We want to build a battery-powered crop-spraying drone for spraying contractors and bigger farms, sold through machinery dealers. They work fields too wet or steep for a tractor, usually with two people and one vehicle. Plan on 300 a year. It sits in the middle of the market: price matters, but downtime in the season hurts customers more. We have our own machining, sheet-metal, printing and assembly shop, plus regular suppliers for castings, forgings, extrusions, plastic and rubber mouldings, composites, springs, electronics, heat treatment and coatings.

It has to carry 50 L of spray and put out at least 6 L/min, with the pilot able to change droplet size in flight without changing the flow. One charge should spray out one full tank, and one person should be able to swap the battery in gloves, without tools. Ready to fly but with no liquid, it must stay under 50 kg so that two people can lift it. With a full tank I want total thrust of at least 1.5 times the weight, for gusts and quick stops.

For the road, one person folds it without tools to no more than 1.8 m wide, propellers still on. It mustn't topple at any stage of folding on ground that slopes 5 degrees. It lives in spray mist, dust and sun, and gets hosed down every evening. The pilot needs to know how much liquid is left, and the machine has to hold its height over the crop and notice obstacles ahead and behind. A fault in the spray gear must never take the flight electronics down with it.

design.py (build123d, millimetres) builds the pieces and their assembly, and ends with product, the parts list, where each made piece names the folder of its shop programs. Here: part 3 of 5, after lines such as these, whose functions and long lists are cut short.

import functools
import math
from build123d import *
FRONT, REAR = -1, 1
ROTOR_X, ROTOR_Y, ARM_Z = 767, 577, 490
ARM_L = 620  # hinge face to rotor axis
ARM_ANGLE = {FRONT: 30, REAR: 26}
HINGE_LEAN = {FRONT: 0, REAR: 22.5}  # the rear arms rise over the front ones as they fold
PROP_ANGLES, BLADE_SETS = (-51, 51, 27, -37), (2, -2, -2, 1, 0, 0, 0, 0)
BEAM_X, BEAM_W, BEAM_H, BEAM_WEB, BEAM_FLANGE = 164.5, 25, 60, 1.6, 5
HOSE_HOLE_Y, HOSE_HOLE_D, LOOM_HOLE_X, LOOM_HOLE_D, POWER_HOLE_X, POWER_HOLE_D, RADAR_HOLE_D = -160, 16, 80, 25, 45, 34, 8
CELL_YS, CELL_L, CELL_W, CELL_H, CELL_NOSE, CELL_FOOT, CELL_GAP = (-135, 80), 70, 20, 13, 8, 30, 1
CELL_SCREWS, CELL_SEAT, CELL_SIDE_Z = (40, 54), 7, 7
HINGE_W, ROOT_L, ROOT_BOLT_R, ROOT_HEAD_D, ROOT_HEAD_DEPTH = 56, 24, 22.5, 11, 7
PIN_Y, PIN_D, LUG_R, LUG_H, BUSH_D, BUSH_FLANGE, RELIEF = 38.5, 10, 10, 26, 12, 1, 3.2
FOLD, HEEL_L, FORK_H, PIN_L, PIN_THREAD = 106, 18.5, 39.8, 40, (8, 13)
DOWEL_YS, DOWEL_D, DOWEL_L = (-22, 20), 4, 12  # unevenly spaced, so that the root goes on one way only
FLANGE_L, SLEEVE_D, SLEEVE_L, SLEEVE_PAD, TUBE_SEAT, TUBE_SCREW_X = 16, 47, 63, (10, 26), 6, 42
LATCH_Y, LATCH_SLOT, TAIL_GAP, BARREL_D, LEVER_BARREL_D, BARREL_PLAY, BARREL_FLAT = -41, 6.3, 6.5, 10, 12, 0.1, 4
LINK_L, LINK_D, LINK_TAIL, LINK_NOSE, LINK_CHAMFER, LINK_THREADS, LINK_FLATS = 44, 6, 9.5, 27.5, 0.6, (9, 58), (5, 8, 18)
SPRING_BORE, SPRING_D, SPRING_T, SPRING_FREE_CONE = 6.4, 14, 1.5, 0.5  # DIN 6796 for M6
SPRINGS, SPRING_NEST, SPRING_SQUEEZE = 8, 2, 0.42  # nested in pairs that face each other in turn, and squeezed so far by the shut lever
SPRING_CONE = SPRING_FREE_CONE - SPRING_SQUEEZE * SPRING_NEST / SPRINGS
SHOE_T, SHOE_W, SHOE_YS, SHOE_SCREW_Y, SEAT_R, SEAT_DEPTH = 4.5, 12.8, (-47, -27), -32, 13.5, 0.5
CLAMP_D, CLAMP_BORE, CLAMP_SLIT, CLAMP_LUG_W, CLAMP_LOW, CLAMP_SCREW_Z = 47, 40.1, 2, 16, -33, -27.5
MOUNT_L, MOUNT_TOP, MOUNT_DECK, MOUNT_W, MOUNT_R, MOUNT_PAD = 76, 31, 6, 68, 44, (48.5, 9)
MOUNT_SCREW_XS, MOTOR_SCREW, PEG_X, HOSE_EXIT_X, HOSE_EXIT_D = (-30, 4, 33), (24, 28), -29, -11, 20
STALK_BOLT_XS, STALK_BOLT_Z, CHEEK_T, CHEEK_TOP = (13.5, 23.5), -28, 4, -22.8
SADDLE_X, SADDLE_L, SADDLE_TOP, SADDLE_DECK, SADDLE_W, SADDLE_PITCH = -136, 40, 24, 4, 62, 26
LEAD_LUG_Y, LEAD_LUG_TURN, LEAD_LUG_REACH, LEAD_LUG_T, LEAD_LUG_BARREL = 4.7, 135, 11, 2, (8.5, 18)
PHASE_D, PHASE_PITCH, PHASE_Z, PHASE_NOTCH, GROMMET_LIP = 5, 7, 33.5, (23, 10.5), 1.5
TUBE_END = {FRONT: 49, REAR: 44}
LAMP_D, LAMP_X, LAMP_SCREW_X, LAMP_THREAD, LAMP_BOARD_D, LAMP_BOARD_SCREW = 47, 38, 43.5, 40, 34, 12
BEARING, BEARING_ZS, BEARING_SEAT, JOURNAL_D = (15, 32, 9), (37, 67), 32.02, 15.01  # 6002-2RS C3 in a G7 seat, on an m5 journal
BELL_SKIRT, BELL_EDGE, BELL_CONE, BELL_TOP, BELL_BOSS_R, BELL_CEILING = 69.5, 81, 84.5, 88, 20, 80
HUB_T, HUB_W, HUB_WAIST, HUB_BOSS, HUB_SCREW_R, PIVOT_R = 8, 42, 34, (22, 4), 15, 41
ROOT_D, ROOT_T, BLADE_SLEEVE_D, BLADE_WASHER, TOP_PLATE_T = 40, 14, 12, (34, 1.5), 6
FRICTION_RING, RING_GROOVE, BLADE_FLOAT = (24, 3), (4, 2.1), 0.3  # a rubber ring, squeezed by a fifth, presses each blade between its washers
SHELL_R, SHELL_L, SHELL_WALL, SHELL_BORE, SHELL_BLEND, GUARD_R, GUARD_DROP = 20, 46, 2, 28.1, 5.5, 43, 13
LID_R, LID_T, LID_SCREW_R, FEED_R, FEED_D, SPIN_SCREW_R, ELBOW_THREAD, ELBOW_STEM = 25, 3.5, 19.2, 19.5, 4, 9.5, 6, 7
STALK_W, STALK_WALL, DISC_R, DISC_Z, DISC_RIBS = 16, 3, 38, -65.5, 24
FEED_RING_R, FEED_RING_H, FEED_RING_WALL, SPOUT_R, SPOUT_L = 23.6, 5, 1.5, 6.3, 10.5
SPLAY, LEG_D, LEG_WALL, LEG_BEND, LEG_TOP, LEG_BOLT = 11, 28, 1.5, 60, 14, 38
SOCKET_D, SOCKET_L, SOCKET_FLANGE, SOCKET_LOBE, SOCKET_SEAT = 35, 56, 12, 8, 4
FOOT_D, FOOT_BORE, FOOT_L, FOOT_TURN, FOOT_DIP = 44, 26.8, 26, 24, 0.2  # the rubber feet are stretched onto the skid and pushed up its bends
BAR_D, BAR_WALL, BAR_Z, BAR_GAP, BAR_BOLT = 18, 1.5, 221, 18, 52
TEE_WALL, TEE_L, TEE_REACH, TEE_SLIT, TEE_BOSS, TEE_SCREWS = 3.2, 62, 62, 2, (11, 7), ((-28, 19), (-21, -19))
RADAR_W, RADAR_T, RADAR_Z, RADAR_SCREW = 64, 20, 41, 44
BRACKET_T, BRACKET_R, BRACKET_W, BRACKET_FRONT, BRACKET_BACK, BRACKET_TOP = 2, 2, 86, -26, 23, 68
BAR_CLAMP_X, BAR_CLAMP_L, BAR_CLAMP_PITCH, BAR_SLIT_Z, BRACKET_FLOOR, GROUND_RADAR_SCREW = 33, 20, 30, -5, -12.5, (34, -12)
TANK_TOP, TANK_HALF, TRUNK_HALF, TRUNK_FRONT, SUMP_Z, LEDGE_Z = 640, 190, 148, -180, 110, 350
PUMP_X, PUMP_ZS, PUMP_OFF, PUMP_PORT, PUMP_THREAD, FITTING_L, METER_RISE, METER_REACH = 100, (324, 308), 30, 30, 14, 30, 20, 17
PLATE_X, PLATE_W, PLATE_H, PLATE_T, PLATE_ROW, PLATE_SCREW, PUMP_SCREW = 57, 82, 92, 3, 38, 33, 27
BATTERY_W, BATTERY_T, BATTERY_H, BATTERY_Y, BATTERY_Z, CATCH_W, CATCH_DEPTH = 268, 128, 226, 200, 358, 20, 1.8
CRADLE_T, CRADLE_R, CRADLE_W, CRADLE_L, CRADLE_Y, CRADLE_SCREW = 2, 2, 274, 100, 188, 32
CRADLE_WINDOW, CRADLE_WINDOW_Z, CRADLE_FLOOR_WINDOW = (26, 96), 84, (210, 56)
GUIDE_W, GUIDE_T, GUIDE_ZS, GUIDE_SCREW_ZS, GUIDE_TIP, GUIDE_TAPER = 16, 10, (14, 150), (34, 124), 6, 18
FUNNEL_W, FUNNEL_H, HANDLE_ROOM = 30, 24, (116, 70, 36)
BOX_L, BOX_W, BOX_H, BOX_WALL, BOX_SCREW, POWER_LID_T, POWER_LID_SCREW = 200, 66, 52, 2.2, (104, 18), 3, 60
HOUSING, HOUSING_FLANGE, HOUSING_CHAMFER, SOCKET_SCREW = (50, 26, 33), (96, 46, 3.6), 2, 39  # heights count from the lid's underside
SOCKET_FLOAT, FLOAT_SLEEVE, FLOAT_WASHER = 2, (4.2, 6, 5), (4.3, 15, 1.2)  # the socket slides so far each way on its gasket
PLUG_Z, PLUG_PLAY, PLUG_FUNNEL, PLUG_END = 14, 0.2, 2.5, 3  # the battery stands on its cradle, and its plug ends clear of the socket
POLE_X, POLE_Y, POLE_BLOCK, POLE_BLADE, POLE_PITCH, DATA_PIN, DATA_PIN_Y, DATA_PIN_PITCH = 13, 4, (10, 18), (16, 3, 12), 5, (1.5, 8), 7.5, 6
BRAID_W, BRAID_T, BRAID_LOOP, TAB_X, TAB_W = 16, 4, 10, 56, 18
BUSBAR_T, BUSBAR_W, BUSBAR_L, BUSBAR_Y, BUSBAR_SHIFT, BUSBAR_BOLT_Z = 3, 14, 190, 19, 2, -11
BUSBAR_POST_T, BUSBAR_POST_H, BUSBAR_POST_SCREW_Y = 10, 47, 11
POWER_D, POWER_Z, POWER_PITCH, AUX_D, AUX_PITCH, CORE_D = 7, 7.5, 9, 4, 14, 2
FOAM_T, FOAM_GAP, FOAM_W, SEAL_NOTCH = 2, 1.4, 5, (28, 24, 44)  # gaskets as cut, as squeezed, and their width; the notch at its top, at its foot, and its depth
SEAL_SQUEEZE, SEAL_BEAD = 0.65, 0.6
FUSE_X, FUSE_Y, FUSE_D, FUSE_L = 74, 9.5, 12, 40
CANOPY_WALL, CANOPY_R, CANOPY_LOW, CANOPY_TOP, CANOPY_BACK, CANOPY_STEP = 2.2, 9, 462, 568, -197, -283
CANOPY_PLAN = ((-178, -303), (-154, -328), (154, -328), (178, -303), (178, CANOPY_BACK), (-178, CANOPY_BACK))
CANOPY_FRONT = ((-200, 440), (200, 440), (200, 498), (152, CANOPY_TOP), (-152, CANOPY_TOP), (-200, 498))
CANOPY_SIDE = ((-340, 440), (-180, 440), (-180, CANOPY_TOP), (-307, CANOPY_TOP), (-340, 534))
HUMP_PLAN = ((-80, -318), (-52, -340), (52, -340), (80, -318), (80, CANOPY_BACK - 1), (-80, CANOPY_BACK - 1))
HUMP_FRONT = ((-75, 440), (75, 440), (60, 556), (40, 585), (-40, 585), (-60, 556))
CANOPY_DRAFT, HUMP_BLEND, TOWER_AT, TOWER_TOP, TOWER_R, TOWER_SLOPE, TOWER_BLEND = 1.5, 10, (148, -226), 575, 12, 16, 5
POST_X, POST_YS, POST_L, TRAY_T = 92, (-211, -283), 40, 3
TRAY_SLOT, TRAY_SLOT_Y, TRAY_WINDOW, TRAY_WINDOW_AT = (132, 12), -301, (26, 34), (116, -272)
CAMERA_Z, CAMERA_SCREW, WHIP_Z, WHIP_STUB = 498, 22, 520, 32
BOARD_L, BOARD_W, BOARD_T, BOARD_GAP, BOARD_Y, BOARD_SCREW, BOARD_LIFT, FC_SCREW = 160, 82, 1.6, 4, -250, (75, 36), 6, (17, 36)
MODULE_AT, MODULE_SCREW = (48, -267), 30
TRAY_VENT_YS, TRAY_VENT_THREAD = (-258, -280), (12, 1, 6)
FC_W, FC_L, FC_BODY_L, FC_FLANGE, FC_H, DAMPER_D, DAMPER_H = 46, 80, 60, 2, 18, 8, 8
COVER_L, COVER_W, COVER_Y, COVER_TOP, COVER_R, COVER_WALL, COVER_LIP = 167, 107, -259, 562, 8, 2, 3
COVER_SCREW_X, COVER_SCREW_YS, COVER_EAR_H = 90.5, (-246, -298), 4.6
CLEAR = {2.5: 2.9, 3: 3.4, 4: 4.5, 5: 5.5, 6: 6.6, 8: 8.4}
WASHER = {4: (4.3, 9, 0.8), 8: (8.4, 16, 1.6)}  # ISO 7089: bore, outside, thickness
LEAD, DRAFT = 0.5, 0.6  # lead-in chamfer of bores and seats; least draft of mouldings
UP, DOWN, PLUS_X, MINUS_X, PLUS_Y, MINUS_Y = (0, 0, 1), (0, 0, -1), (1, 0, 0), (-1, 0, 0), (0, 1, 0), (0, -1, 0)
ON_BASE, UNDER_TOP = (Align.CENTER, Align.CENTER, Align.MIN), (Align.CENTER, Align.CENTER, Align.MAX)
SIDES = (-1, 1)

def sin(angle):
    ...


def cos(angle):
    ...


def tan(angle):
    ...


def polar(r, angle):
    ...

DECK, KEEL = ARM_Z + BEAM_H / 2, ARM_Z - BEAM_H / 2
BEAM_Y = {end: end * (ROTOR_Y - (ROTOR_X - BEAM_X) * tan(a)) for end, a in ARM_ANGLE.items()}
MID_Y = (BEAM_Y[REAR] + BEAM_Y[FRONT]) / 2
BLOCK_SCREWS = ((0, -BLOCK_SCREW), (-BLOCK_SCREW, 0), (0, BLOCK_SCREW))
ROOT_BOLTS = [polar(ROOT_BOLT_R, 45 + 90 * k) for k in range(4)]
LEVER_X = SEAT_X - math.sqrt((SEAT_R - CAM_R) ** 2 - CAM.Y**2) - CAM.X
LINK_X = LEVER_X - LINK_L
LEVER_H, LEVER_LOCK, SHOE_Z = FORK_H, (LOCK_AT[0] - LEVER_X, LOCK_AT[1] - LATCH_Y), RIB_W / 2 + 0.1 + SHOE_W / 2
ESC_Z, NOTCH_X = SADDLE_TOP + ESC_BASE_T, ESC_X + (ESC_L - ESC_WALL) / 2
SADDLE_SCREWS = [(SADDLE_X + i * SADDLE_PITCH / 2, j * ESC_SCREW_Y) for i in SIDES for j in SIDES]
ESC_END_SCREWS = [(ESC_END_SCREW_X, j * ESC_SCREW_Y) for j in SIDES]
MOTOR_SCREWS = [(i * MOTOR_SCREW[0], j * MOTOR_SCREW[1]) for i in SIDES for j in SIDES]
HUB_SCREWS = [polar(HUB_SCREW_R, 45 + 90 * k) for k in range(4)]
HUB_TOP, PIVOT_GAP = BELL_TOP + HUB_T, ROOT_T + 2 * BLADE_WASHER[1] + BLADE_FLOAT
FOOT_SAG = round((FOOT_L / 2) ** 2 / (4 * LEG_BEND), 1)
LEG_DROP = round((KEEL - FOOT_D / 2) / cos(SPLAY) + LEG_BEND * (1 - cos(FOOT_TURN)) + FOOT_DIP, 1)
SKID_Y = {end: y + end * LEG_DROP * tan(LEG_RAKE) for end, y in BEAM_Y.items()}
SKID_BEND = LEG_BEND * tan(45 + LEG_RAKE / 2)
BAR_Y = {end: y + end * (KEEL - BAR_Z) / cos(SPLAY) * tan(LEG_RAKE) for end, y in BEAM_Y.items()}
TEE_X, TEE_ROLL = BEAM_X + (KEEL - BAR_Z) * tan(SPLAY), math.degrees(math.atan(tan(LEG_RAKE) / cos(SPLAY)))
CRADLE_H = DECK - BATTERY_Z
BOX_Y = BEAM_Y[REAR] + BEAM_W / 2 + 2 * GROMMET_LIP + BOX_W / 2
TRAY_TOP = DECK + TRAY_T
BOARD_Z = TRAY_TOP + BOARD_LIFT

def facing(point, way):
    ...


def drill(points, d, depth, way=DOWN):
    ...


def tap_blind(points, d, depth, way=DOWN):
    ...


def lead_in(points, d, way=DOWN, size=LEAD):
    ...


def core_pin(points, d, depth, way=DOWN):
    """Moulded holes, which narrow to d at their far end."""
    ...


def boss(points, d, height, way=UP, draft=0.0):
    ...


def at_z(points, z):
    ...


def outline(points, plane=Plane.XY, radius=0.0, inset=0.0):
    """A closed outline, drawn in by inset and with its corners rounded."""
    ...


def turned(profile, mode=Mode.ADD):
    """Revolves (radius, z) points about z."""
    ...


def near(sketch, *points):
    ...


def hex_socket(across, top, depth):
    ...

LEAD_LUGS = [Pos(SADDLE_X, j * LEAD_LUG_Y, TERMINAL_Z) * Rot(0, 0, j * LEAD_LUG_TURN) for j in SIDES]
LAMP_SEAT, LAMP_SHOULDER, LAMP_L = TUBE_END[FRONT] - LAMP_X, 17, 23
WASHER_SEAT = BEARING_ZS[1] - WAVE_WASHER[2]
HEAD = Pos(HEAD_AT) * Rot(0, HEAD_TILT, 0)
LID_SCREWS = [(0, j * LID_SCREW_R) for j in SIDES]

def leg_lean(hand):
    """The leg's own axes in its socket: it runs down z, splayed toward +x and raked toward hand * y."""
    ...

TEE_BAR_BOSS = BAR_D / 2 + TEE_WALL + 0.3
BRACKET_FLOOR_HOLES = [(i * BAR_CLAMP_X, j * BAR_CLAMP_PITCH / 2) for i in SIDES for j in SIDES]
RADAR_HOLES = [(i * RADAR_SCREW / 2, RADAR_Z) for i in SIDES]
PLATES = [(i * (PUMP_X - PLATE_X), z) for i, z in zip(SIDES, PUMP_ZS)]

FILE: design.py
def make_pump_screw():
    with BuildPart() as part:
        turned([(0, 2.2), (1.8, 2.2), (2.8, 1), (2.8, 0), (0, 0)])
        hex_socket(2, 2.2, 1.2)
    return part.part


def make_pump_rotor():
    with BuildPart() as part:
        boss([(38, 0, 0)], 34, 45.9, PLUS_X)
        boss([(18, 0, 0)], 8, 73, PLUS_X)
        boss([(20, 0, 1.5)], 22, 8, PLUS_X)  # the eccentric that works the diaphragm
    return part.part


def right_hand(piece):
    """A part of the right pump, which is the left one's mirror image."""
    with BuildPart() as part:
        mirror(piece, Plane.YZ)
    return part.part


def make_pump_fitting():
    """Brass push-in fitting for 10 mm hose."""
    with BuildPart() as part:
        turned([(0, -8), (PUMP_THREAD / 2, -8), (PUMP_THREAD / 2, 0), (9, 0), (9, 14), (7.5, 17), (7.5, FITTING_L - 6), (0, FITTING_L - 6)])
        with BuildSketch(Plane.XY.offset(3)):
            RegularPolygon(9.5, 6, major_radius=False)
        extrude(amount=10)
        drill([(0, 0, FITTING_L)], 10, 22)
        drill([(0, 0, -8)], 8, 20, UP)
    return part.part


def make_collar():
    with BuildPart() as part:
        turned([(5, 0), (6.5, 0), (6.5, 2), (8, 2), (8, 6), (5, 6)])
    return part.part


def make_flow_meter():
    """Tee-shaped turbine meter; its stem plugs into the pump's outlet."""
    with BuildPart() as part:
        boss([(0, 0, -20)], 10, 30)
        boss([(0, 0, 4)], 15, 12)
        boss([(0, -9, METER_RISE)], 20, 18, PLUS_Y)
        boss([(-METER_REACH, 0, METER_RISE)], 15, 2 * METER_REACH, PLUS_X)
        drill([(-METER_REACH, 0, METER_RISE)], 8, 2 * METER_REACH, PLUS_X)
        drill([(0, 0, -20)], 7, 20 + METER_RISE, UP)
    return part.part


def make_load_cell():
    """A bending beam: its foot is screwed to the frame and its nose to the rail, so no screw's pull passes its gauges. The frame stops it at overload.."""
    nose, tail = -CELL_NOSE, CELL_L - CELL_NOSE
    side = [(nose, CELL_GAP), (CELL_FOOT, CELL_GAP), (CELL_FOOT, 0), (tail, 0), (tail, CELL_H - CELL_GAP), (-nose, CELL_H - CELL_GAP), (-nose, CELL_H), (nose, CELL_H)]
    with BuildPart() as part:
        extrude(outline(side, Plane.XZ), CELL_W / 2, both=True)
        drill([(x, 0, CELL_H) for x in CELL_SCREWS], CLEAR[5], CELL_H)
        drill([(x, 0, CELL_SEAT) for x in CELL_SCREWS], 10.5, CELL_H, UP)
        drill([(0, -CELL_W / 2, CELL_SIDE_Z)], 5, CELL_W, PLUS_Y)
    return part.part


# ---------------------------------------------------------------- battery and power box
CRADLE_OUT = BEAM_X + BEAM_W / 2
POLES_AT = [(i * POLE_X, i * POLE_Y) for i in SIDES]
DATA_PINS_AT = [(i * POLE_X + j * DATA_PIN_PITCH / 2, -i * DATA_PIN_Y) for i in SIDES for j in SIDES]
SOCKET_HOLE = [size + 2 * SOCKET_FLOAT for size in HOUSING[:2]]
SOCKET_SCREWS = [(i * SOCKET_SCREW, 0) for i in SIDES]
FUSES = [(FUSE_X, -FUSE_Y), (-FUSE_X, FUSE_Y), (FUSE_X, FUSE_Y)]  # of the spray gear, and of the left and the right feed
BUSBAR_POST_X = (BUSBAR_L - BUSBAR_POST_T) / 2
BUSBAR_POST_SCREWS = [(i * BUSBAR_POST_X, j * BUSBAR_POST_SCREW_Y) for i in SIDES for j in SIDES]
BUSBAR_ROW = {pole: pole * (POWER_Z + BUSBAR_SHIFT) - BEAM_H / 2 for pole in SIDES}
CRADLE_WINDOW_YS = [j * (CRADLE_L / 4 + 1) for j in SIDES]


def make_battery_cradle():
    inner, t = CRADLE_W / 2, CRADLE_T
    half = [(inner, 0), (inner, CRADLE_H + t), (CRADLE_OUT, CRADLE_H + t), (CRADLE_OUT, CRADLE_H), (inner + t, CRADLE_H), (inner + t, -t)]
    with BuildPart() as part:
        with BuildSketch(Plane.XZ) as section:
            Polygon(*half[::-1], *[(-x, z) for x, z in half], align=None)
            for corners, radius in (((half[0], half[4]), CRADLE_R), ((half[1], half[5]), CRADLE_R + t)):
                fillet(near(section, *[(i * x, z) for x, z in corners for i in SIDES]), radius)
        extrude(amount=CRADLE_L / 2, both=True)
        with BuildSketch(Plane.YZ):
            with Locations(*[(y, CRADLE_WINDOW_Z) for y in CRADLE_WINDOW_YS]):
                RectangleRounded(*CRADLE_WINDOW, 4)
        extrude(amount=CRADLE_OUT, both=True, mode=Mode.SUBTRACT)
        with BuildSketch():
            RectangleRounded(*CRADLE_FLOOR_WINDOW, 10)
        extrude(amount=-t, mode=Mode.SUBTRACT)
        drill([(-CRADLE_OUT, 0, z) for z in GUIDE_SCREW_ZS], CLEAR[4], 2 * CRADLE_OUT, PLUS_X)
        drill([(i * BEAM_X, j * CRADLE_SCREW, CRADLE_H + t) for i in SIDES for j in SIDES], CLEAR[5], t)
    return part.part


def make_battery_guide():
    """x from the cradle's wall inward. Its tip and the battery's funnel catch a battery that is 11 off fore or aft."""
    low, high = GUIDE_ZS
    half = [(GUIDE_W / 2, low), (GUIDE_W / 2, high - GUIDE_TAPER), (GUIDE_TIP / 2, high)]
    with BuildPart() as part:
        extrude(outline([(0, low), (GUIDE_T, low), (GUIDE_T, high - GUIDE_T), (0, high)], Plane.XZ), GUIDE_W / 2, both=True)
        extrude(outline(half + [(-y, z) for y, z in half[::-1]], Plane.YZ), GUIDE_T, mode=Mode.INTERSECT)
        drill([(0, 0, z) for z in GUIDE_SCREW_ZS], 4, GUIDE_T, PLUS_X)
    return part.part

def make_battery():
    """Case with funnelled grooves, a handle, two spring catches and an overhanging plug, whose funnel centres the socket before a blade touches.
    The bar under the handle draws both catches in; its linkage is left out"""
    plug_y, plug_z = BOX_Y - BATTERY_Y, DECK + PLUG_Z - BATTERY_Z
    pocket, deep = [size + 2 * PLUG_PLAY for size in HOUSING[:2]], HOUSING[2] - PLUG_Z + PLUG_END
    catch_y, catch_z = CRADLE_Y - BATTERY_Y + CRADLE_WINDOW_YS[1], CRADLE_WINDOW_Z + CRADLE_WINDOW[1] / 2 - 0.2
    with BuildPart() as part:
        Box(BATTERY_W, BATTERY_T, BATTERY_H, align=ON_BASE)
        fillet(part.edges(), 8)
        with Locations((0, plug_y / 2 + 15, plug_z)):
            Box(110, plug_y + 20, BATTERY_H - plug_z - 10, align=ON_BASE)
        with Locations((0, plug_y, plug_z)):
            Box(*pocket, deep, align=ON_BASE, mode=Mode.SUBTRACT)
        with BuildSketch(Plane((0, plug_y, plug_z))):
            Rectangle(*[size + 2 * PLUG_FUNNEL for size in pocket])
        extrude(amount=PLUG_FUNNEL, taper=45, mode=Mode.SUBTRACT)
        drill([(x, plug_y + y, plug_z) for x, y in DATA_PINS_AT], DATA_PIN[0], deep + DATA_PIN[1], UP)
        lead_in([(x, plug_y + y, plug_z + deep) for x, y in DATA_PINS_AT], DATA_PIN[0], UP)
        with Locations(*[(x, plug_y + y + k * POLE_PITCH, plug_z) for x, y in POLES_AT for k in (-1, 0, 1)]):
            Box(*POLE_BLADE[:2], deep + POLE_BLADE[2], align=ON_BASE, mode=Mode.SUBTRACT)
        hand = HANDLE_ROOM[0] / 2
        with Locations((0, 0, BATTERY_H)):
            Box(*HANDLE_ROOM, align=UNDER_TOP, mode=Mode.SUBTRACT)
        grip = [(hand, 0), (hand + 14, 0), (hand + 6, 26), (-hand - 6, 26), (-hand - 14, 0), (-hand, 0), (-hand, 16), (hand, 16)]
        extrude(outline(grip, Plane.XZ.shift_origin((0, 0, BATTERY_H))), 11, both=True)
        with Locations((0, 0, BATTERY_H + 16)):
            Box(80, 12, 4, align=UNDER_TOP)
        groove = [(FUNNEL_W / 2, 0), (GUIDE_W / 2 + 0.3, FUNNEL_H), (GUIDE_W / 2 + 0.3, GUIDE_ZS[1] + 2)]
        for side in SIDES:
            wall = Plane.YZ.offset(side * CRADLE_W / 2).shift_origin((side * CRADLE_W / 2, CRADLE_Y - BATTERY_Y, 0))
            extrude(outline(groove + [(-y, z) for y, z in groove[::-1]], wall), GUIDE_T + 0.3, both=True, mode=Mode.SUBTRACT)
        wall = CRADLE_W / 2 - 0.2
        catch = [(wall - 3, 60), (wall, 60), (wall, catch_z - 8), (wall + 0.2 + CATCH_DEPTH, catch_z), (wall, catch_z), (wall, 190), (wall - 3, 190)]
        for side in SIDES:
            with Locations((side * wall, catch_y, 68)):
                Box(16, CATCH_W + 2, 124, align=ON_BASE, mode=Mode.SUBTRACT)
            extrude(outline([(side * x, z) for x, z in catch], Plane.XZ.offset(-catch_y)), CATCH_W / 2, both=True)
    return part.part


BOX_SCREWS = [(i * BOX_SCREW[0], j * BOX_SCREW[1]) for i in SIDES for j in SIDES]


def box_solid(inset):
    with BuildPart() as solid:
        with BuildSketch():
            RectangleRounded(BOX_L - 2 * inset, BOX_W - 2 * inset, 8 - inset)
        extrude(amount=inset - BOX_H, taper=1)
    return solid.part


# The middle of a notch's upper end; x runs through the box's drafted front wall, and z down it
NOTCHES = [Pos(i * POWER_HOLE_X, (BOX_WALL - BOX_W) / 2, 0) * Rot(1, 0, 0) * Plane((0, 0, 0), x_dir=PLUS_Y, z_dir=DOWN).location for i in SIDES]
SEAL_HOLES = [(i * POWER_PITCH / 2, BEAM_H / 2 - FOAM_GAP + j * POWER_Z, POWER_D) for i in SIDES for j in SIDES] + [(i * AUX_PITCH / 2, BEAM_H / 2 - FOAM_GAP, AUX_D) for i in SIDES]


def notch_outline(more, start=0.0):
    top, foot, deep = SEAL_NOTCH
    return outline([(-top / 2 - more, start), (top / 2 + more, start), (foot / 2 + more, deep + more), (-foot / 2 - more, deep + more)], Plane.YZ)


def box_notches():
    with BuildPart() as notch:
        extrude(notch_outline(0, -1), BOX_WALL + 1, both=True)
    return [spot * notch.part for spot in NOTCHES]


def make_power_seal():
    """It grips six leads and wedges into a notch of the box, where the lid's gasket presses it home."""
    with BuildPart() as part:
        extrude(notch_outline(GROMMET_LIP), BOX_WALL / 2 + GROMMET_LIP, both=True)
        extrude(notch_outline(GROMMET_LIP), BOX_WALL / 2, both=True, mode=Mode.SUBTRACT)
        extrude(notch_outline(SEAL_SQUEEZE), BOX_WALL / 2, both=True)
        for y, z, d in SEAL_HOLES:
            drill([(-BOX_WALL - GROMMET_LIP, y, z)], d, 2 * (BOX_WALL + GROMMET_LIP), PLUS_X)
    return part.part


def foam_frame(length, width, radius):
    with BuildPart() as part:
        with BuildSketch():
            RectangleRounded(length, width, radius)
            RectangleRounded(length - 2 * FOAM_W, width - 2 * FOAM_W, radius - FOAM_W, mode=Mode.SUBTRACT)
        extrude(amount=FOAM_T)
    return part.part


def make_power_gasket():
    return foam_frame(BOX_L + 1, BOX_W + 1, 8.5)


def make_power_box():
    """Origin on its rim; the bosses stand over it, as stops for the gasket's squeeze."""
    with BuildPart() as part:
        add(box_solid(0))
        add(box_solid(BOX_WALL), mode=Mode.SUBTRACT)
        boss(at_z(BOX_SCREWS, 0), 6.6, 8, DOWN, 1)
        with BuildSketch():
            with Locations(*[(x - math.copysign(3.5, x), y) for x, y in BOX_SCREWS]):
                Rectangle(4, 3)
        extrude(amount=-8, taper=1)
        boss(at_z(BOX_SCREWS, 0), 6.6, FOAM_GAP, UP, 1)
        core_pin(at_z(BOX_SCREWS, FOAM_GAP), 2.3, 8 + FOAM_GAP)
        add(box_notches(), mode=Mode.SUBTRACT)
    return part.part


POWER_LID_FRONT = BEAM_Y[REAR] - BEAM_W / 2 - BOX_Y


def make_power_lid():
    with BuildPart() as part:
        with BuildSketch():
            with Locations((0, (POWER_LID_FRONT + BOX_W / 2 + 1) / 2)):
                RectangleRounded(2 * BOX_SCREW[0] + 10, BOX_W / 2 + 1 - POWER_LID_FRONT, 8)
            RectangleRounded(*SOCKET_HOLE, 2, mode=Mode.SUBTRACT)
        extrude(amount=POWER_LID_T)
        drill(at_z(BOX_SCREWS, 0), CLEAR[3], POWER_LID_T, UP)
        drill([(i * POWER_LID_SCREW, BEAM_Y[REAR] - BOX_Y, 0) for i in SIDES], CLEAR[5], POWER_LID_T, UP)
        drill(at_z(SOCKET_SCREWS, 0), 4, POWER_LID_T, UP)
        drill(at_z(BUSBAR_POST_SCREWS, 0), CLEAR[4], POWER_LID_T, UP)
        drill(at_z(FUSES, 0), FUSE_D + 0.5, POWER_LID_T, UP)
    return part.part


def make_socket_gasket():
    return foam_frame(SOCKET_HOLE[0] + 2 * FOAM_W, SOCKET_HOLE[1] + 2 * FOAM_W + 2, FOAM_W + 2)


def make_battery_socket():
    """The housing of the blind-mate socket. Its screws tighten on sleeves in wide holes, so that it floats under their washers and follows the battery's plug."""
    with BuildPart() as part:
        Box(*HOUSING, align=ON_BASE)
        chamfer(part.edges().group_by(Axis.Z)[-1], HOUSING_CHAMFER)
        with BuildSketch(Plane.XY.offset(POWER_LID_T + FOAM_GAP)):
            RectangleRounded(*HOUSING_FLANGE[:2], 6)
            with Locations(*SOCKET_SCREWS):
                Circle(FLOAT_SLEEVE[1] / 2 + SOCKET_FLOAT, mode=Mode.SUBTRACT)
        extrude(amount=HOUSING_FLANGE[2])
        for contact, points in ((make_socket_pole(), POLES_AT), (make_socket_data_pin(), DATA_PINS_AT)):
            with Locations(*points):
                add(contact, mode=Mode.SUBTRACT)
    return part.part


def make_socket_pole():
    """Three tapered blades that enter the battery's plug, on a block that is tapped for the braid."""
    (wide, thick, out), (deep, below), middle = POLE_BLADE, POLE_BLOCK, HOUSING[2] / 2
    with BuildPart() as part:
        with GridLocations(0, POLE_PITCH, 1, 3):
            Box(wide, thick, HOUSING[2] + out, align=ON_BASE)
        chamfer(part.edges().group_by(Axis.Z)[-1], 1)
        with Locations((0, 0, middle)):
            Box(wide + 2, 2 * POLE_PITCH + thick, 6)  # the tang that is moulded into the housing
            Box(wide, deep, middle + below, align=UNDER_TOP)
        drill([(0, deep / 2, BUSBAR_BOLT_Z)], 6, deep, MINUS_Y)
    return part.part


def make_socket_data_pin():
    """Shorter than the blades, so that it makes last and breaks first."""
    r, top = DATA_PIN[0] / 2, HOUSING[2] + DATA_PIN[1]
    with BuildPart() as part:
        turned([(0, -4), (r, -4), (r, 10), (2 * r, 10), (2 * r, 12), (r, 12), (r, top - 1), (r / 3, top), (0, top)])
    return part.part


def make_pole_braid():
    """It leads from a pole to its busbar's tab in a loop, which lets the socket float; drawn for the minus pole."""
    start, end = POLE_Y + (POLE_BLOCK[0] + BRAID_T) / 2, BUSBAR_Y - BRAID_T / 2
    loop = [(POLE_X + 13, start), (POLE_X + 18, start - BRAID_LOOP), (TAB_X - 16, start - BRAID_LOOP), (TAB_X - 10, end)]
    with BuildPart() as part:
        with BuildLine() as path:
            FilletPolyline((POLE_X - BRAID_W / 2, start), *loop, (TAB_X + BRAID_W / 2, end), radius=BRAID_T - 1)
        with BuildSketch(Plane.YZ.offset(POLE_X - BRAID_W / 2)):
            with Locations((start, 0)):
                Rectangle(BRAID_T, BRAID_W)
        sweep(path=path.line)
        drill([(POLE_X, start - BRAID_T, 0), (TAB_X, end - BRAID_T, 0)], 6.4, 2 * BRAID_T, PLUS_Y)
    return part.part


def make_busbar_post():
    """It hangs under the lid, and carries one end of both busbars."""
    with BuildPart() as part:
        Box(BUSBAR_POST_T, 2 * BUSBAR_Y, BUSBAR_POST_H, align=UNDER_TOP)
        tap_blind([(0, j * BUSBAR_POST_SCREW_Y, 0) for j in SIDES], 4, 11)
        for pole in SIDES:
            tap_blind([(0, -pole * BUSBAR_Y, BUSBAR_ROW[pole])], 4, 11, (0, pole, 0))
    return part.part


def make_fuse_holder():
    """For a 6.3 x 32 fuse, which comes out from above with the cap; origin on the lid."""
    r = FUSE_D / 2
    with BuildPart() as part:
        turned([(0, -FUSE_L), (r - 0.7, -FUSE_L), (r - 0.7, -10), (r, -10), (r, 0), (r + 2, 0), (r + 2, 2), (r + 0.5, 2), (r, 12), (0, 12)])
    return part.part


def make_fuse_holder_nut():
    with BuildPart() as part:
        with BuildSketch():
            RegularPolygon(7.5, 6, major_radius=False)
            Circle(FUSE_D / 2, mode=Mode.SUBTRACT)
        extrude(amount=-4)
    return part.part


LEAD_XS = [i * (POWER_HOLE_X + j * POWER_PITCH / 2) for i in SIDES for j in SIDES]
SPRAY_XS, FEED_XS = ([side * POWER_HOLE_X + i * AUX_PITCH / 2 for side in SIDES] for i in (1, -1))
# Where the small leads meet each bar: the spray gear's first, then the left and the right feed's
SMALL_LEAD_XS = {1: (FUSE_X, 13 - FUSE_X, FUSE_X - 13), -1: (SPRAY_XS[0] + 5, FEED_XS[0] - 5, FEED_XS[1] - 5)}


def busbar(pole):
    """pole 1 is plus, the upper bar. The leads are soldered into its holes."""
    row, leads, x, top = BUSBAR_ROW[pole], pole * POWER_Z - BEAM_H / 2, -pole * TAB_X, BUSBAR_BOLT_Z + BRAID_W / 2
    with BuildPart() as part:
        with BuildSketch():
            with Locations((0, row)):
                RectangleRounded(BUSBAR_L, BUSBAR_W, 2)
            with Locations((x, (row + top) / 2)):
                RectangleRounded(TAB_W, top - row, 2)
        extrude(amount=-BUSBAR_T)
        drill([(x, BUSBAR_BOLT_Z, 0)], CLEAR[6], BUSBAR_T)
        drill([(i * BUSBAR_POST_X, row, 0) for i in SIDES], CLEAR[4], BUSBAR_T)
        drill([(lead, leads, 0) for lead in LEAD_XS], 5.2, BUSBAR_T)
        drill([(lead, leads, 0) for lead in SMALL_LEAD_XS[pole]], 3, BUSBAR_T)
    return part.part


def make_plus_busbar():
    return busbar(1)


def make_minus_busbar():
    return busbar(-1)


# ---------------------------------------------------------------- nose
CANOPY_POSTS = [(i * POST_X, y) for i in SIDES for y in POST_YS]
TOWERS = [(i * TOWER_AT[0], TOWER_AT[1]) for i in SIDES]
BOARD_SCREWS = [(i * BOARD_SCREW[0], j * BOARD_SCREW[1]) for i in SIDES for j in SIDES]
FC_SCREWS = [(i * FC_SCREW[0], j * FC_SCREW[1]) for i in SIDES for j in SIDES]
CANOPY_FOOT = 440


def on_canopy(a, b, z):
    """The middle of the drafted wall between two corners of a plan, at height z: local z looks out, local y up."""
    along = (Vector(b) - Vector(a)).normalized()
    out = along.cross(Vector(UP))
    middle = (Vector(a) + Vector(b)) / 2 - out * (z - CANOPY_FOOT) * tan(CANOPY_DRAFT) + Vector(0, 0, z)
    return Plane(middle, x_dir=along, z_dir=out * cos(CANOPY_DRAFT) + Vector(UP) * sin(CANOPY_DRAFT))


CAMERA_FACE = on_canopy(*HUMP_PLAN[1:3], CAMERA_Z)
WHIP_FACES = [on_canopy(*CANOPY_PLAN[k:k + 2], WHIP_Z) for k in (0, 2)]


def canopy_block(plan, front, side, inset):
    with BuildPart() as block:
        extrude(outline(plan, Plane.XY.offset(CANOPY_FOOT), inset=CANOPY_R), 150, taper=CANOPY_DRAFT)
        extrude(outline(front, Plane.XZ, inset=CANOPY_R), 400, both=True, mode=Mode.INTERSECT)
        if side:
            extrude(outline(side, Plane.YZ, inset=CANOPY_R), 400, both=True, mode=Mode.INTERSECT)
        offset(amount=CANOPY_R - inset, kind=Kind.ARC)
        split(bisect_by=Plane.XY.offset(CANOPY_LOW - 7))
    return block.part


@functools.cache
def canopy_body(inset=0.0):
    with BuildPart() as body:
        add(canopy_block(CANOPY_PLAN, CANOPY_FRONT, CANOPY_SIDE, inset))
        add(canopy_block(HUMP_PLAN, HUMP_FRONT, None, inset))
        fillet([edge for edge in body.edges(Select.NEW) if edge.center().Z > CANOPY_LOW], HUMP_BLEND + inset)
        top_r, tall = TOWER_R - inset * 0.7, 34
        with Locations(*at_z(TOWERS, TOWER_TOP - inset)):
            Cone(top_r + tall * tan(TOWER_SLOPE), top_r, tall, align=UNDER_TOP)
        fillet(body.edges(Select.NEW), TOWER_BLEND + inset)
    return body.part


def canopy_opening():
    """All that lies under the rim: it steps up over the beams and corner blocks."""
    with BuildPart() as opening:
        step = [(-420, 400), (-420, CANOPY_LOW), (CANOPY_STEP - 5, CANOPY_LOW), (CANOPY_STEP, DECK + 4), (-120, DECK + 4), (-120, 400)]
        extrude(outline(step, Plane.YZ), 260, both=True)
        for side in SIDES:
            corner = [(side * 148, CANOPY_LOW - 1), (side * 260, CANOPY_LOW - 1), (side * 260, CANOPY_LOW + 66)]
            extrude(outline(corner, Plane.XZ.offset(420)), -300)
    return opening.part


@functools.cache
def canopy_moulding():
    with BuildPart() as part:
        add(canopy_body())
        add(canopy_body(CANOPY_WALL), mode=Mode.SUBTRACT)
        add(canopy_opening(), mode=Mode.SUBTRACT)
        boss(at_z(CANOPY_POSTS, CANOPY_TOP - 1), 9, CANOPY_TOP - 1 - TRAY_TOP - POST_L, DOWN, 2)
        drill(at_z(CANOPY_POSTS, CANOPY_TOP), CLEAR[3], 10)
        drill(at_z(TOWERS, TOWER_TOP), CLEAR[8], CANOPY_WALL)
    return part.part


def make_canopy():
    with BuildPart() as part:
        add(canopy_moulding())
        drill([CAMERA_FACE.from_local_coords((i * CAMERA_SCREW, 0, 1)) for i in SIDES], CLEAR[3], 6, -CAMERA_FACE.z_dir)
        for face, d in ((CAMERA_FACE, 8), *[(f, CLEAR[6]) for f in WHIP_FACES]):
            drill([face.origin + face.z_dir], d, 6, -face.z_dir)
    return part.part


TRAY_VENTS = [(0, y) for y in TRAY_VENT_YS]
TRAY_SCREWS = [(i * (BEAM_X + x), BEAM_Y[FRONT] - y) for i in SIDES for x, y in BLOCK_SCREWS[1:]]
MODULE_SCREWS = [(i * MODULE_AT[0] + j * MODULE_SCREW, MODULE_AT[1]) for i in SIDES for j in SIDES]
COVER_SCREWS = [(i * COVER_SCREW_X, y) for i in SIDES for y in COVER_SCREW_YS]


def make_avionics_tray():
    half = [(104, -202), (118, -217), (171, -217), (171, -280), (140, -316)]
    with BuildPart() as part:
        with BuildSketch():
            add(outline(half + [(-x, y) for x, y in half[::-1]], radius=5))
            with Locations((0, TRAY_SLOT_Y)):
                SlotOverall(*TRAY_SLOT, mode=Mode.SUBTRACT)
            with Locations(*[(i * TRAY_WINDOW_AT[0], TRAY_WINDOW_AT[1]) for i in SIDES]):
                RectangleRounded(*TRAY_WINDOW, 6, mode=Mode.SUBTRACT)
        extrude(amount=TRAY_T)
        drill(at_z(TRAY_SCREWS, 0), CLEAR[6], TRAY_T, UP)
        drill([(x, BOARD_Y + y, 0) for x, y in BOARD_SCREWS + FC_SCREWS] + at_z(MODULE_SCREWS + CANOPY_POSTS + COVER_SCREWS, 0), 3, TRAY_T, UP)
        drill(at_z(TRAY_VENTS, 0), TRAY_VENT_THREAD[0], TRAY_T, UP)
    return part.part


def make_tray_vent():
    """Two of them, facing down in the still air behind the canopy, bring the outside pressure to the barometers within 0.3 s and keep spray out.
    The membrane under the cap is left out"""
    d, _, length = TRAY_VENT_THREAD
    with BuildPart() as part:
        turned([(0, -length), (d / 2 - LEAD, -length), (d / 2, LEAD - length), (d / 2, 0), (7.5, 0), (7.5, 8), (6.5, 9), (0, 9)])
        with BuildSketch():
            RegularPolygon(8, 6, major_radius=False)
        extrude(amount=3.5)
        drill([(0, 0, -length)], 8, length + 7.5, UP)
        for angle in (0, 60, 120):
            drill([polar(d, angle) + Vector(0, 0, 5.6)], 2.5, 2 * d, -polar(1, angle))
    return part.part


def distribution_board(side):
    """Flight (-1) and spraying (1) have a board each, so that a short on one stays there. They part under the flight controller."""
    with BuildPart() as part:
        with BuildSketch():
            with Locations((side * (BOARD_L + BOARD_GAP) / 4, 0)):
                RectangleRounded((BOARD_L - BOARD_GAP) / 2, BOARD_W, 3)
        extrude(amount=BOARD_T)
        drill(at_z([p for p in BOARD_SCREWS + FC_SCREWS if p[0] * side > 0], 0), 3.2, BOARD_T, UP)
    return part.part


def make_flight_board():
    return distribution_board(-1)


def make_spray_board():
    x, y, _ = BOARD_SOCKETS[1]["supply"]
    with BuildPart() as part:
        add(distribution_board(1))
        drill([(x + SUPPLY_PEG[0], y, 0)], SUPPLY_PEG[1], BOARD_T, UP)
    return part.part


def make_flight_controller():
    with BuildPart() as part:
        with BuildSketch():
            RectangleRounded(FC_W, FC_BODY_L, 4)
        extrude(amount=FC_H)
        chamfer(part.edges().group_by(Axis.Z)[-1], 2)
        with BuildSketch():
            RectangleRounded(FC_W, FC_L, 4)
        extrude(amount=FC_FLANGE)
        drill(at_z(FC_SCREWS, 0), CLEAR[3], FC_FLANGE, UP)
    return part.part


def make_damper():
    """Four carry the flight controller at about 15 Hz, a third of the rotors' speed in hover. Each stud holds the board on a spacer."""
    with BuildPart() as part:
        Cylinder(DAMPER_D / 2, DAMPER_H, align=ON_BASE)
        boss([(0, 0, 0)], 3, 6, DOWN)
        drill([(0, 0, DAMPER_H)], 3, 4)
    return part.part


def cover_solid(inset):
    with BuildPart() as solid:
        with BuildSketch():
            RectangleRounded(COVER_L - 2 * inset, COVER_W - 2 * inset, COVER_R + 1 - inset)
        extrude(amount=COVER_TOP - TRAY_TOP - FOAM_GAP - inset, taper=1)
        fillet(solid.edges().group_by(Axis.Z)[-1], COVER_R - inset)
    return solid.part


COVER_EARS = [(x, y - COVER_Y) for x, y in COVER_SCREWS]


def make_avionics_cover():
    """It shuts both boards and the flight controller in on the tray. Origin on its flange."""
    with BuildPart() as part:
        add(cover_solid(0))
        with BuildSketch():
            RectangleRounded(COVER_L + 2 * COVER_LIP, COVER_W + 2 * COVER_LIP, COVER_R + 1 + COVER_LIP)
        extrude(amount=COVER_WALL, taper=1)
        with BuildSketch():
            with Locations(*[(x - math.copysign(2, x), y) for x, y in COVER_EARS]):
                SlotOverall(12, 8)
        extrude(amount=COVER_EAR_H - FOAM_GAP, taper=1)
        add(cover_solid(COVER_WALL), mode=Mode.SUBTRACT)
        boss(at_z(COVER_EARS, 0), 7, FOAM_GAP, DOWN, 1)
        drill(at_z(COVER_EARS, -FOAM_GAP), CLEAR[3], COVER_EAR_H, UP)
    return part.part


def make_cover_gasket():
    return foam_frame(COVER_L + 2 * COVER_LIP, COVER_W + 2 * COVER_LIP, COVER_R + 1 + COVER_LIP)


# Where each lead passes the tray, and its diameter: pairs, and single leads
PAIRED_LEADS = {"module": (23, 3), "feed": (28.5, AUX_D), "atomizer": (46, 3.5), "front arm": (52, 3), "rear arm": (57, 3), "sensors": (62, 2.5)}
SINGLE_LEADS = {"rear radar": (-40, 3), "camera": (-34.5, 3), "front radar": (-4, 3), "left pump": (3, 4.5), "terrain radar": (9.5, 3), "right pump": (16, 4.5),
                "minus": (34.5, AUX_D), "plus": (40.5, AUX_D)}


def make_lead_seal():
    """A grommet in the tray's slot, with a hole that grips each lead."""
    long, wide = TRAY_SLOT
    with BuildPart() as part:
        for low, high, more in ((-GROMMET_LIP, 0, SEAL_SQUEEZE + SEAL_BEAD), (0, TRAY_T, SEAL_SQUEEZE), (TRAY_T, TRAY_T + GROMMET_LIP, SEAL_SQUEEZE + GROMMET_LIP)):
            with BuildSketch(Plane.XY.offset(low)):
                SlotOverall(long + 2 * more, wide + 2 * more)
            extrude(amount=high - low)
        for x, d in [(i * x, d) for x, d in PAIRED_LEADS.values() for i in SIDES] + list(SINGLE_LEADS.values()):
            drill([(x, 0, -GROMMET_LIP)], d, TRAY_T + 2 * GROMMET_LIP, UP)
    return part.part


def make_module():
    with BuildPart() as part:
        with BuildSketch():
            RectangleRounded(50, 38, 4)
        extrude(amount=14)
        with BuildSketch():
            SlotOverall(2 * MODULE_SCREW + 9, 10)
        extrude(amount=2)
        drill([(i * MODULE_SCREW, 0, 0) for i in SIDES], CLEAR[3], 2, UP)
    return part.part


CAMERA_LENSES = ((-31, 15), (0, 17), (31, 15))
CAMERA_L = 28


def make_camera():
    """Origin on the canopy's face; z looks forward."""
    with BuildPart() as part:
        with BuildSketch():
            SlotOverall(92, 31)
        extrude(amount=CAMERA_L)
        fillet(part.edges().group_by(Axis.Z)[-1], 3)
        with Locations((0, 17, 0)):
            Box(38, 8, 18, align=ON_BASE)
        for x, d in CAMERA_LENSES:
            drill([(x, 0, CAMERA_L)], d, 3)
        drill([(i * CAMERA_SCREW, 0, 0) for i in SIDES], 3, 8, UP)
    return part.part


def camera_glass(d):
    with BuildPart() as part:
        turned([(0, 0), (d / 2, 0), (d / 2, 2.4), (d / 4, 3.4), (0, 3.7)])
    return part.part


def make_positioning_antenna():
    with BuildPart() as part:
        turned([(0, -9), (4, -9), (4, 0), (10.5, 0), (10.2, 35), (8.5, 37), (0, 37)])
    return part.part


def make_radio_whip():
    """A bulkhead stub along z, and a whip that hangs along -y."""
    with BuildPart() as part:
        turned([(0, -8), (3, -8), (3, 0), (4.5, 0), (4.5, WHIP_STUB + 2), (0, WHIP_STUB + 2)])
        with Locations(facing((0, 6, WHIP_STUB), MINUS_Y)):
            Cone(5.5, 4.2, 45, align=ON_BASE)
        with Locations(facing((0, -39, WHIP_STUB), MINUS_Y)):
            Cone(4.2, 2, 85, align=ON_BASE)
    return part.part


# ---------------------------------------------------------------- where the copies stand
CORNERS = [(side, end) for end in (FRONT, REAR) for side in SIDES]
CORNER_NAMES = ["front left", "front right", "rear left", "rear right"]
SIDE_NAMES = ["left", "right"]
HANDS = [side * end for side, end in CORNERS]  # 1: anticlockwise from above
PODS = [Pos(side * ROTOR_X, end * ROTOR_Y, ARM_Z) * Rot(0, 0, 90 - side * (90 - end * ARM_ANGLE[end])) for side, end in CORNERS]
HINGES = [pod * Pos(-ARM_L, 0, 0) * Rot(HINGE_LEAN[end] if side * end < 0 else 180 - HINGE_LEAN[end], 0, 0) for pod, (side, end) in zip(PODS, CORNERS)]
UPRIGHT = [Rot(0, 0, 0) if hand < 0 else Rot(180, 0, 0) for hand in HANDS]
SPINS = [Pos(pod.position) * Rot(0, 0, angle) for pod, angle in zip(PODS, PROP_ANGLES)]
PIVOTS = [Rot(0, 0, turn) * Pos(PIVOT_R, 0, HUB_TOP) for turn in (0, 180)]
BLOCKS = [Plane((side * BEAM_X, BEAM_Y[end], ARM_Z), x_dir=(side, 0, 0), z_dir=(0, 0, side * end)).location for side, end in CORNERS]
SOCKETS = [Pos(side * BEAM_X, BEAM_Y[end], KEEL) * Rot(0, 0, 90 - 90 * side) for side, end in CORNERS]
TEES = [Pos(side * TEE_X, BAR_Y[end], BAR_Z) * Rot(end * TEE_ROLL, 0, 90 - 90 * side) for side, end in CORNERS]
LEGS = [Pos(side * BEAM_X, 0, KEEL) * Rot(0, -side * SPLAY, 0) for side in SIDES]
BARS = [Pos(0, BAR_Y[end], BAR_Z) * Rot(0, 0, 90 + 90 * end) for end in (FRONT, REAR)]
PUMPS = [Pos(side * PUMP_X, TRUNK_FRONT - PLATE_T - PUMP_OFF, z) for side, z in zip(SIDES, PUMP_ZS)]
METERS = [Pos(pump.position + Vector(0, 0, PUMP_PORT + FITTING_L)) * Rot(0, 0, 90 + 90 * side) for pump, side in zip(PUMPS, SIDES)]
HEADS = [pod * HEAD for pod in PODS[2:]]
LAMPS = [pod * Pos(LAMP_X, 0, 0) * Rot(0, 90, 0) for pod in PODS[:2]]
POWER_BOX = Pos(0, BOX_Y, DECK)
BUSBAR_FACE = {1: -BUSBAR_Y - BUSBAR_T, -1: BUSBAR_Y}
BOARD = Pos(0, BOARD_Y, BOARD_Z)
PUMP_SCREW_SPOTS = [(-12, 16), (-12, -16), (5, 18.5), (5, -18.5), (28, 17), (28, -17)]
REAR_TUBES = ["Left rear arm tube", "Rear arm tube"]
BLADE_COPIES = [f"{'Anticlockwise' if HANDS[n // 2] > 0 else 'Clockwise'} blade-{n // 4 * 2 + n % 2 + 1}" for n in range(len(BLADE_SETS))]
COPIES = {}


def on(body, frames, names=CORNER_NAMES):
    """Pairs each frame with the body that carries it."""
    return [(body if body == "frame" else f"{name} {body}", frame) for name, frame in zip(names * len(frames), frames)]


def place(name, carriers, *spots):
    """One copy at each spot of each carrier."""
    for k, (body, frame) in enumerate(carriers):
        COPIES.setdefault(name, []).extend((body, k, frame * spot) for spot in spots or [Pos()])


def heads(points, way=UP):
    """Spots for screws whose heads look that way."""
    return [facing(p, way) for p in points]


FRAME, ARMS, ROTORS = on("frame", [Pos()]), on("arm", PODS), on("rotor", SPINS)
ROOTS, SLEEVES, GEAR_SOCKETS, GEAR_TEES, GEAR_BARS = on("frame", HINGES), on("arm", HINGES), on("frame", SOCKETS), on("frame", TEES), on("frame", BARS)
LEVERS = on("latch lever", [hinge * Pos(LEVER_X, LATCH_Y) for hinge in HINGES])
BLADES = [(f"{CORNER_NAMES[n // 2]} blade {n % 2 + 1}", SPINS[n // 2] * PIVOTS[n % 2] * Pos(0, 0, (PIVOT_GAP + BLADE_FLOAT) / 2) * Rot(0, 0, turn)) for n, turn in enumerate(BLADE_SETS)]
ON_LAMPS, ON_HEADS, ON_DISCS = on("arm", LAMPS), on("arm", HEADS, CORNER_NAMES[2:]), on("disc", HEADS, SIDE_NAMES)
ON_PUMPS, ON_BOX, ON_CAMERA = on("frame", PUMPS), on("frame", [POWER_BOX]), on("frame", [CAMERA_FACE.location])
ON_PLATES = on("frame", [Pos(x, TRUNK_FRONT, z) * Rot(90, 0, 0) for x, z in PLATES])
ON_GUIDES = on("frame", [Pos(side * CRADLE_W / 2, CRADLE_Y, BATTERY_Z) * Rot(0, 0, 90 + 90 * side) for side in SIDES])
ON_WHIPS = on("frame", [face.location for face in WHIP_FACES])

place("Side beam", FRAME, *[Pos(side * BEAM_X, MID_Y, ARM_Z) * Rot(0, 0, 90) for side in SIDES])
place("Front beam", FRAME, Pos(0, BEAM_Y[FRONT], ARM_Z))
place("Rear beam", FRAME, Pos(0, BEAM_Y[REAR], ARM_Z))
place("Hose grommet", FRAME, *heads([(i * BEAM_X, HOSE_HOLE_Y, KEEL) for i in SIDES], DOWN))
place("Loom grommet", FRAME, *heads([(i * LOOM_HOLE_X, BEAM_Y[FRONT] - BEAM_W / 2, ARM_Z) for i in SIDES], MINUS_Y))
place("Power grommet", FRAME, *heads([(i * POWER_HOLE_X, BEAM_Y[REAR] + BEAM_W / 2, ARM_Z) for i in SIDES], PLUS_Y))
place("Radar grommet", FRAME, facing((0, BEAM_Y[REAR], KEEL), DOWN))
place("Front block", on("frame", BLOCKS[:2]))
place("Rear block", on("frame", BLOCKS[3:]))
place("Left rear block", on("frame", BLOCKS[2:3]))
place("Beam screw", FRAME, *heads([(side * (BEAM_X + x), BEAM_Y[end] + end * y, DECK) for side, end in CORNERS for x, y in BLOCK_SCREWS[:1 if end == FRONT else 2]]))
place("Hinge root", ROOTS)
place("Root dowel", ROOTS, *heads([(-ROOT_L - DOWEL_L / 2, y, 0) for y in DOWEL_YS], PLUS_X))
place("Root screw", ROOTS, *heads([(-ROOT_HEAD_DEPTH, p.X, p.Y) for p in ROOT_BOLTS], PLUS_X))
PINS = on("frame", [hinge * Pos(0, PIN_Y) * up for hinge, up in zip(HINGES, UPRIGHT)])
place("Hinge pin", PINS, Pos(0, 0, FORK_H / 2))
place("Hinge washer", PINS, facing((0, 0, FORK_H / 2 - PIN_L), DOWN))
place("Hinge nut", PINS, facing((0, 0, FORK_H / 2 - PIN_L - WASHER[8][2]), DOWN))
place("Hinge socket", SLEEVES)
place("Hinge bush", SLEEVES, *[facing((0, PIN_Y, i * LUG_H / 2), (0, 0, i)) for i in SIDES])
place("Tube screw", SLEEVES, *[facing((TUBE_SCREW_X, 0, i * SLEEVE_PAD[1]), (0, 0, i)) for i in SIDES])
place("Latch shoe", SLEEVES, *[Pos(FLANGE_L, 0, i * SHOE_Z) for i in SIDES])
place("Shoe screw", SLEEVES, *heads([(FLANGE_L + SHOE_T, SHOE_SCREW_Y, i * SHOE_Z) for i in SIDES], PLUS_X))
LINKS = on("latch link", [hinge * Pos(LINK_X, LATCH_Y) * up for hinge, up in zip(HINGES, UPRIGHT)])
place("Root barrel", LINKS)
place("Latch link", LINKS, Rot(0, 90, 0))
place("Link set screw", LINKS, Pos(0, 0, LINK_D / 2 + 8))
place("Lever barrel", LINKS, Pos(LINK_L, 0, 0))
SPRING_XS = [LINK_L + BARREL_FLAT + k * SPRING_T + k // SPRING_NEST * SPRING_CONE for k in range(SPRINGS + 1)]

place("Latch spring", LINKS, *[facing((x + SPRING_T + SPRING_CONE, 0, 0), MINUS_X) if k // SPRING_NEST % 2 else facing((x, 0, 0), PLUS_X) for k, x in enumerate(SPRING_XS[:-1])])
place("Latch nut", LINKS, facing((SPRING_XS[-1], 0, 0), PLUS_X))
place("Latch lever", LEVERS)
LOCKS = [lever * Pos(*LEVER_LOCK) * up * Pos(0, 0, LEVER_H / 2) for (_, lever), up in zip(LEVERS, UPRIGHT)]
place("Lock pin", on("lock pin", LOCKS))
place("Front arm tube", ARMS[:2])
place("Rear arm tube", ARMS[3:])
place("Left rear arm tube", ARMS[2:3])
place("Motor mount", ARMS)
place("Mount screw", ARMS[:2], *heads([(x, -CLAMP_LUG_W / 2, CLAMP_SCREW_Z) for x in MOUNT_SCREW_XS], MINUS_Y))
place("Rear mount screw", ARMS[2:], *heads([(x, -CLAMP_LUG_W / 2, CLAMP_SCREW_Z) for x in MOUNT_SCREW_XS], MINUS_Y))
CHEEK_Y = CLAMP_LUG_W / 2 + CHEEK_T
place("Stalk washer", ARMS[2:], *[facing((x, j * CHEEK_Y, STALK_BOLT_Z), (0, j, 0)) for x in STALK_BOLT_XS for j in SIDES])
place("Stalk screw", ARMS[2:], *heads([(x, -CHEEK_Y - WASHER[4][2], STALK_BOLT_Z) for x in STALK_BOLT_XS], MINUS_Y))
place("Stalk nut", ARMS[2:], *heads([(x, CHEEK_Y + WASHER[4][2], STALK_BOLT_Z) for x in STALK_BOLT_XS], PLUS_Y))
place("Mount peg", ARMS, *[facing((PEG_X, i * MOUNT_PAD[0] / 2, 0), (0, i, 0)) for i in SIDES])
place("Controller saddle", ARMS, Pos(SADDLE_X, 0, 0))
place("Saddle screw", ARMS, *heads([(SADDLE_X + i * SADDLE_PITCH / 2, -CLAMP_LUG_W / 2, CLAMP_SCREW_Z) for i in SIDES], MINUS_Y))
place("Lead bush", ARMS, Pos(SADDLE_X, 0, SADDLE_TOP))
place("Controller base", ARMS, Pos(0, 0, SADDLE_TOP))
place("Controller cover", ARMS, Pos(0, 0, ESC_Z))
place("Phase grommet", ARMS, Pos(NOTCH_X, 0, ESC_Z))
place("Speed controller", ARMS, Pos(0, 0, ESC_Z))
ON_LUGS = [Pos(0, 0, ESC_Z) * lug for lug in LEAD_LUGS]
place("Lead lug", ARMS, *ON_LUGS)
place("Terminal screw", ARMS, *[lug * facing((LEAD_LUG_REACH, 0, -LEAD_LUG_T), DOWN) for lug in ON_LUGS])
place("Controller screw", ARMS, *heads(at_z(SADDLE_SCREWS, SADDLE_TOP - SADDLE_DECK), DOWN))
place("Cover screw", ARMS, *heads(at_z(ESC_END_SCREWS, SADDLE_TOP), DOWN))
for piece in ("Stator carrier", "Stator core", "Stator winding"):
    place(piece, ARMS)
place("Motor screw", ARMS, *heads(at_z(MOTOR_SCREWS, MOUNT_TOP - MOUNT_DECK), DOWN))
place("Bearing spring", ARMS, Pos(0, 0, WASHER_SEAT))
place("Bearing outer ring", ARMS, *[Pos(0, 0, z) for z in BEARING_ZS])
place("Bearing inner ring", ROTORS, *[Pos(0, 0, z) for z in BEARING_ZS])
for piece in ("Rotor bell", "Rotor yoke", "Magnet ring", "Rotor shaft"):
    place(piece, ROTORS)
place("Circlip", ROTORS, Pos(0, 0, BEARING_ZS[0] - 0.05))
place("Propeller hub", ROTORS, Pos(0, 0, BELL_TOP))
place("Hub screw", ROTORS, *heads(at_z(HUB_SCREWS, HUB_TOP)))
place("Blade sleeve", ROTORS, *PIVOTS)
place("Friction ring", ROTORS, *[pivot * Pos(0, 0, (BLADE_FLOAT - RING_GROOVE[1]) / 2) for pivot in PIVOTS])
place("Lower blade washer", ROTORS, *[pivot * Pos(0, 0, BLADE_FLOAT) for pivot in PIVOTS])
place("Upper blade washer", ROTORS, *[pivot * Pos(0, 0, PIVOT_GAP - BLADE_WASHER[1]) for pivot in PIVOTS])
place("Hub plate", ROTORS, Pos(0, 0, HUB_TOP + PIVOT_GAP))
place("Blade bolt", ROTORS, *[pivot * Pos(0, 0, PIVOT_GAP + TOP_PLATE_T) for pivot in PIVOTS])
place("Anticlockwise blade", [b for k, b in enumerate(BLADES) if HANDS[k // 2] > 0])
place("Clockwise blade", [b for k, b in enumerate(BLADES) if HANDS[k // 2] < 0])
place("Blade eye", BLADES)
place("Lamp body", ON_LAMPS)
place("Lamp screw", ON_LAMPS, *[facing((0, i * LAMP_D / 2, LAMP_SCREW_X - LAMP_X), (0, i, 0)) for i in SIDES])
place("Lamp board", ON_LAMPS, Pos(0, 0, LAMP_L))
place("Lamp board screw", ON_LAMPS, *heads([(i * LAMP_BOARD_SCREW, 0, LAMP_L + BOARD_T) for i in SIDES]))
place("Lamp lens", ON_LAMPS, Pos(0, 0, LAMP_SHOULDER))
place("Tube plug", ARMS[2:], Pos(TUBE_END[REAR], 0, 0) * Rot(0, 90, 0))
place("Spray stalk", ARMS[2:])
place("Atomizer shell", ON_HEADS)
place("Atomizer motor", ON_HEADS)
place("Atomizer motor screw", ON_HEADS, *heads([(0, j * SPIN_SCREW_R, -SHELL_L) for j in SIDES], DOWN))
place("Atomizer lid screw", ON_HEADS, *heads(at_z(LID_SCREWS, LID_T - (LID_SCREW_R - 2.8) * tan(DRAFT))))
place("Hose elbow", ON_HEADS, Pos(-FEED_R, 0, 0))
place("Feed ring", ON_HEADS, Pos(0, 0, -SHELL_L))
place("Feed ring screw", ON_HEADS, *heads(at_z(LID_SCREWS, -SHELL_L - FEED_RING_H), DOWN))
place("Atomizer spindle", ON_DISCS)
place("Atomizer disc", ON_DISCS, Pos(0, 0, DISC_Z))
place("Disc nut", ON_DISCS, facing((0, 0, DISC_Z), DOWN))
SOCKET_HANDS = {"Leg socket": 1, "Mirrored leg socket": -1}
LEG_TOPS = on("frame", [socket * leg_lean(side * end).location * Rot(0, 0, 90 + 90 * side * end) for socket, (side, end) in zip(SOCKETS, CORNERS)])
for socket_name, socket_hand in SOCKET_HANDS.items():
    place(socket_name, [GEAR_SOCKETS[CORNERS.index((side, side * socket_hand))] for side in SIDES])
place("Socket screw", GEAR_SOCKETS, *heads(at_z(BLOCK_SCREWS, -SOCKET_SEAT), DOWN))
place("Leg bolt", LEG_TOPS, facing((0, 1 - SOCKET_D / 2, -LEG_BOLT), MINUS_Y))
place("Leg nut", LEG_TOPS, facing((0, SOCKET_D / 2 - 1, -LEG_BOLT), PLUS_Y))
place("Leg", on("frame", LEGS))
place("Foot", on("frame", LEGS), *[Pos(0, SKID_Y[end] - end * SKID_BEND, LEG_BEND - LEG_DROP) * Rot(end * FOOT_TURN, 0, 0) * facing((0, 0, FOOT_SAG - LEG_BEND), PLUS_Y) for end in (FRONT, REAR)])
place("Crossbar", GEAR_BARS, Rot(-TEE_ROLL, 0, 0))
place("Leg tee", GEAR_TEES)
place("Tee bolt", GEAR_TEES, *heads([(x, -TEE_BOSS[1], z) for x, z in TEE_SCREWS], MINUS_Y))
place("Crossbar bolt", GEAR_TEES, facing((-BAR_BOLT, -TEE_BAR_BOSS, 0), MINUS_Y))
place("Tee nut", GEAR_TEES, *heads([(x, TEE_BOSS[1], z) for x, z in TEE_SCREWS] + [(-BAR_BOLT, TEE_BAR_BOSS, 0)], PLUS_Y))
place("Radar bracket", GEAR_BARS)
place("Bar clamp", GEAR_BARS, *[Pos(i * BAR_CLAMP_X, 0, 0) for i in SIDES])
place("Bar clamp screw", GEAR_BARS, *heads(at_z(BRACKET_FLOOR_HOLES, BRACKET_FLOOR - BRACKET_T), DOWN))
place("Obstacle radar", GEAR_BARS, Pos(0, BRACKET_FRONT - BRACKET_T, RADAR_Z) * Rot(90, 0, 0))
place("Radar screw", GEAR_BARS, *heads([(x, BRACKET_FRONT, z) for x, z in RADAR_HOLES], PLUS_Y))
place("Terrain radar", GEAR_BARS[:1], Pos(0, 0, BRACKET_FLOOR - BRACKET_T))
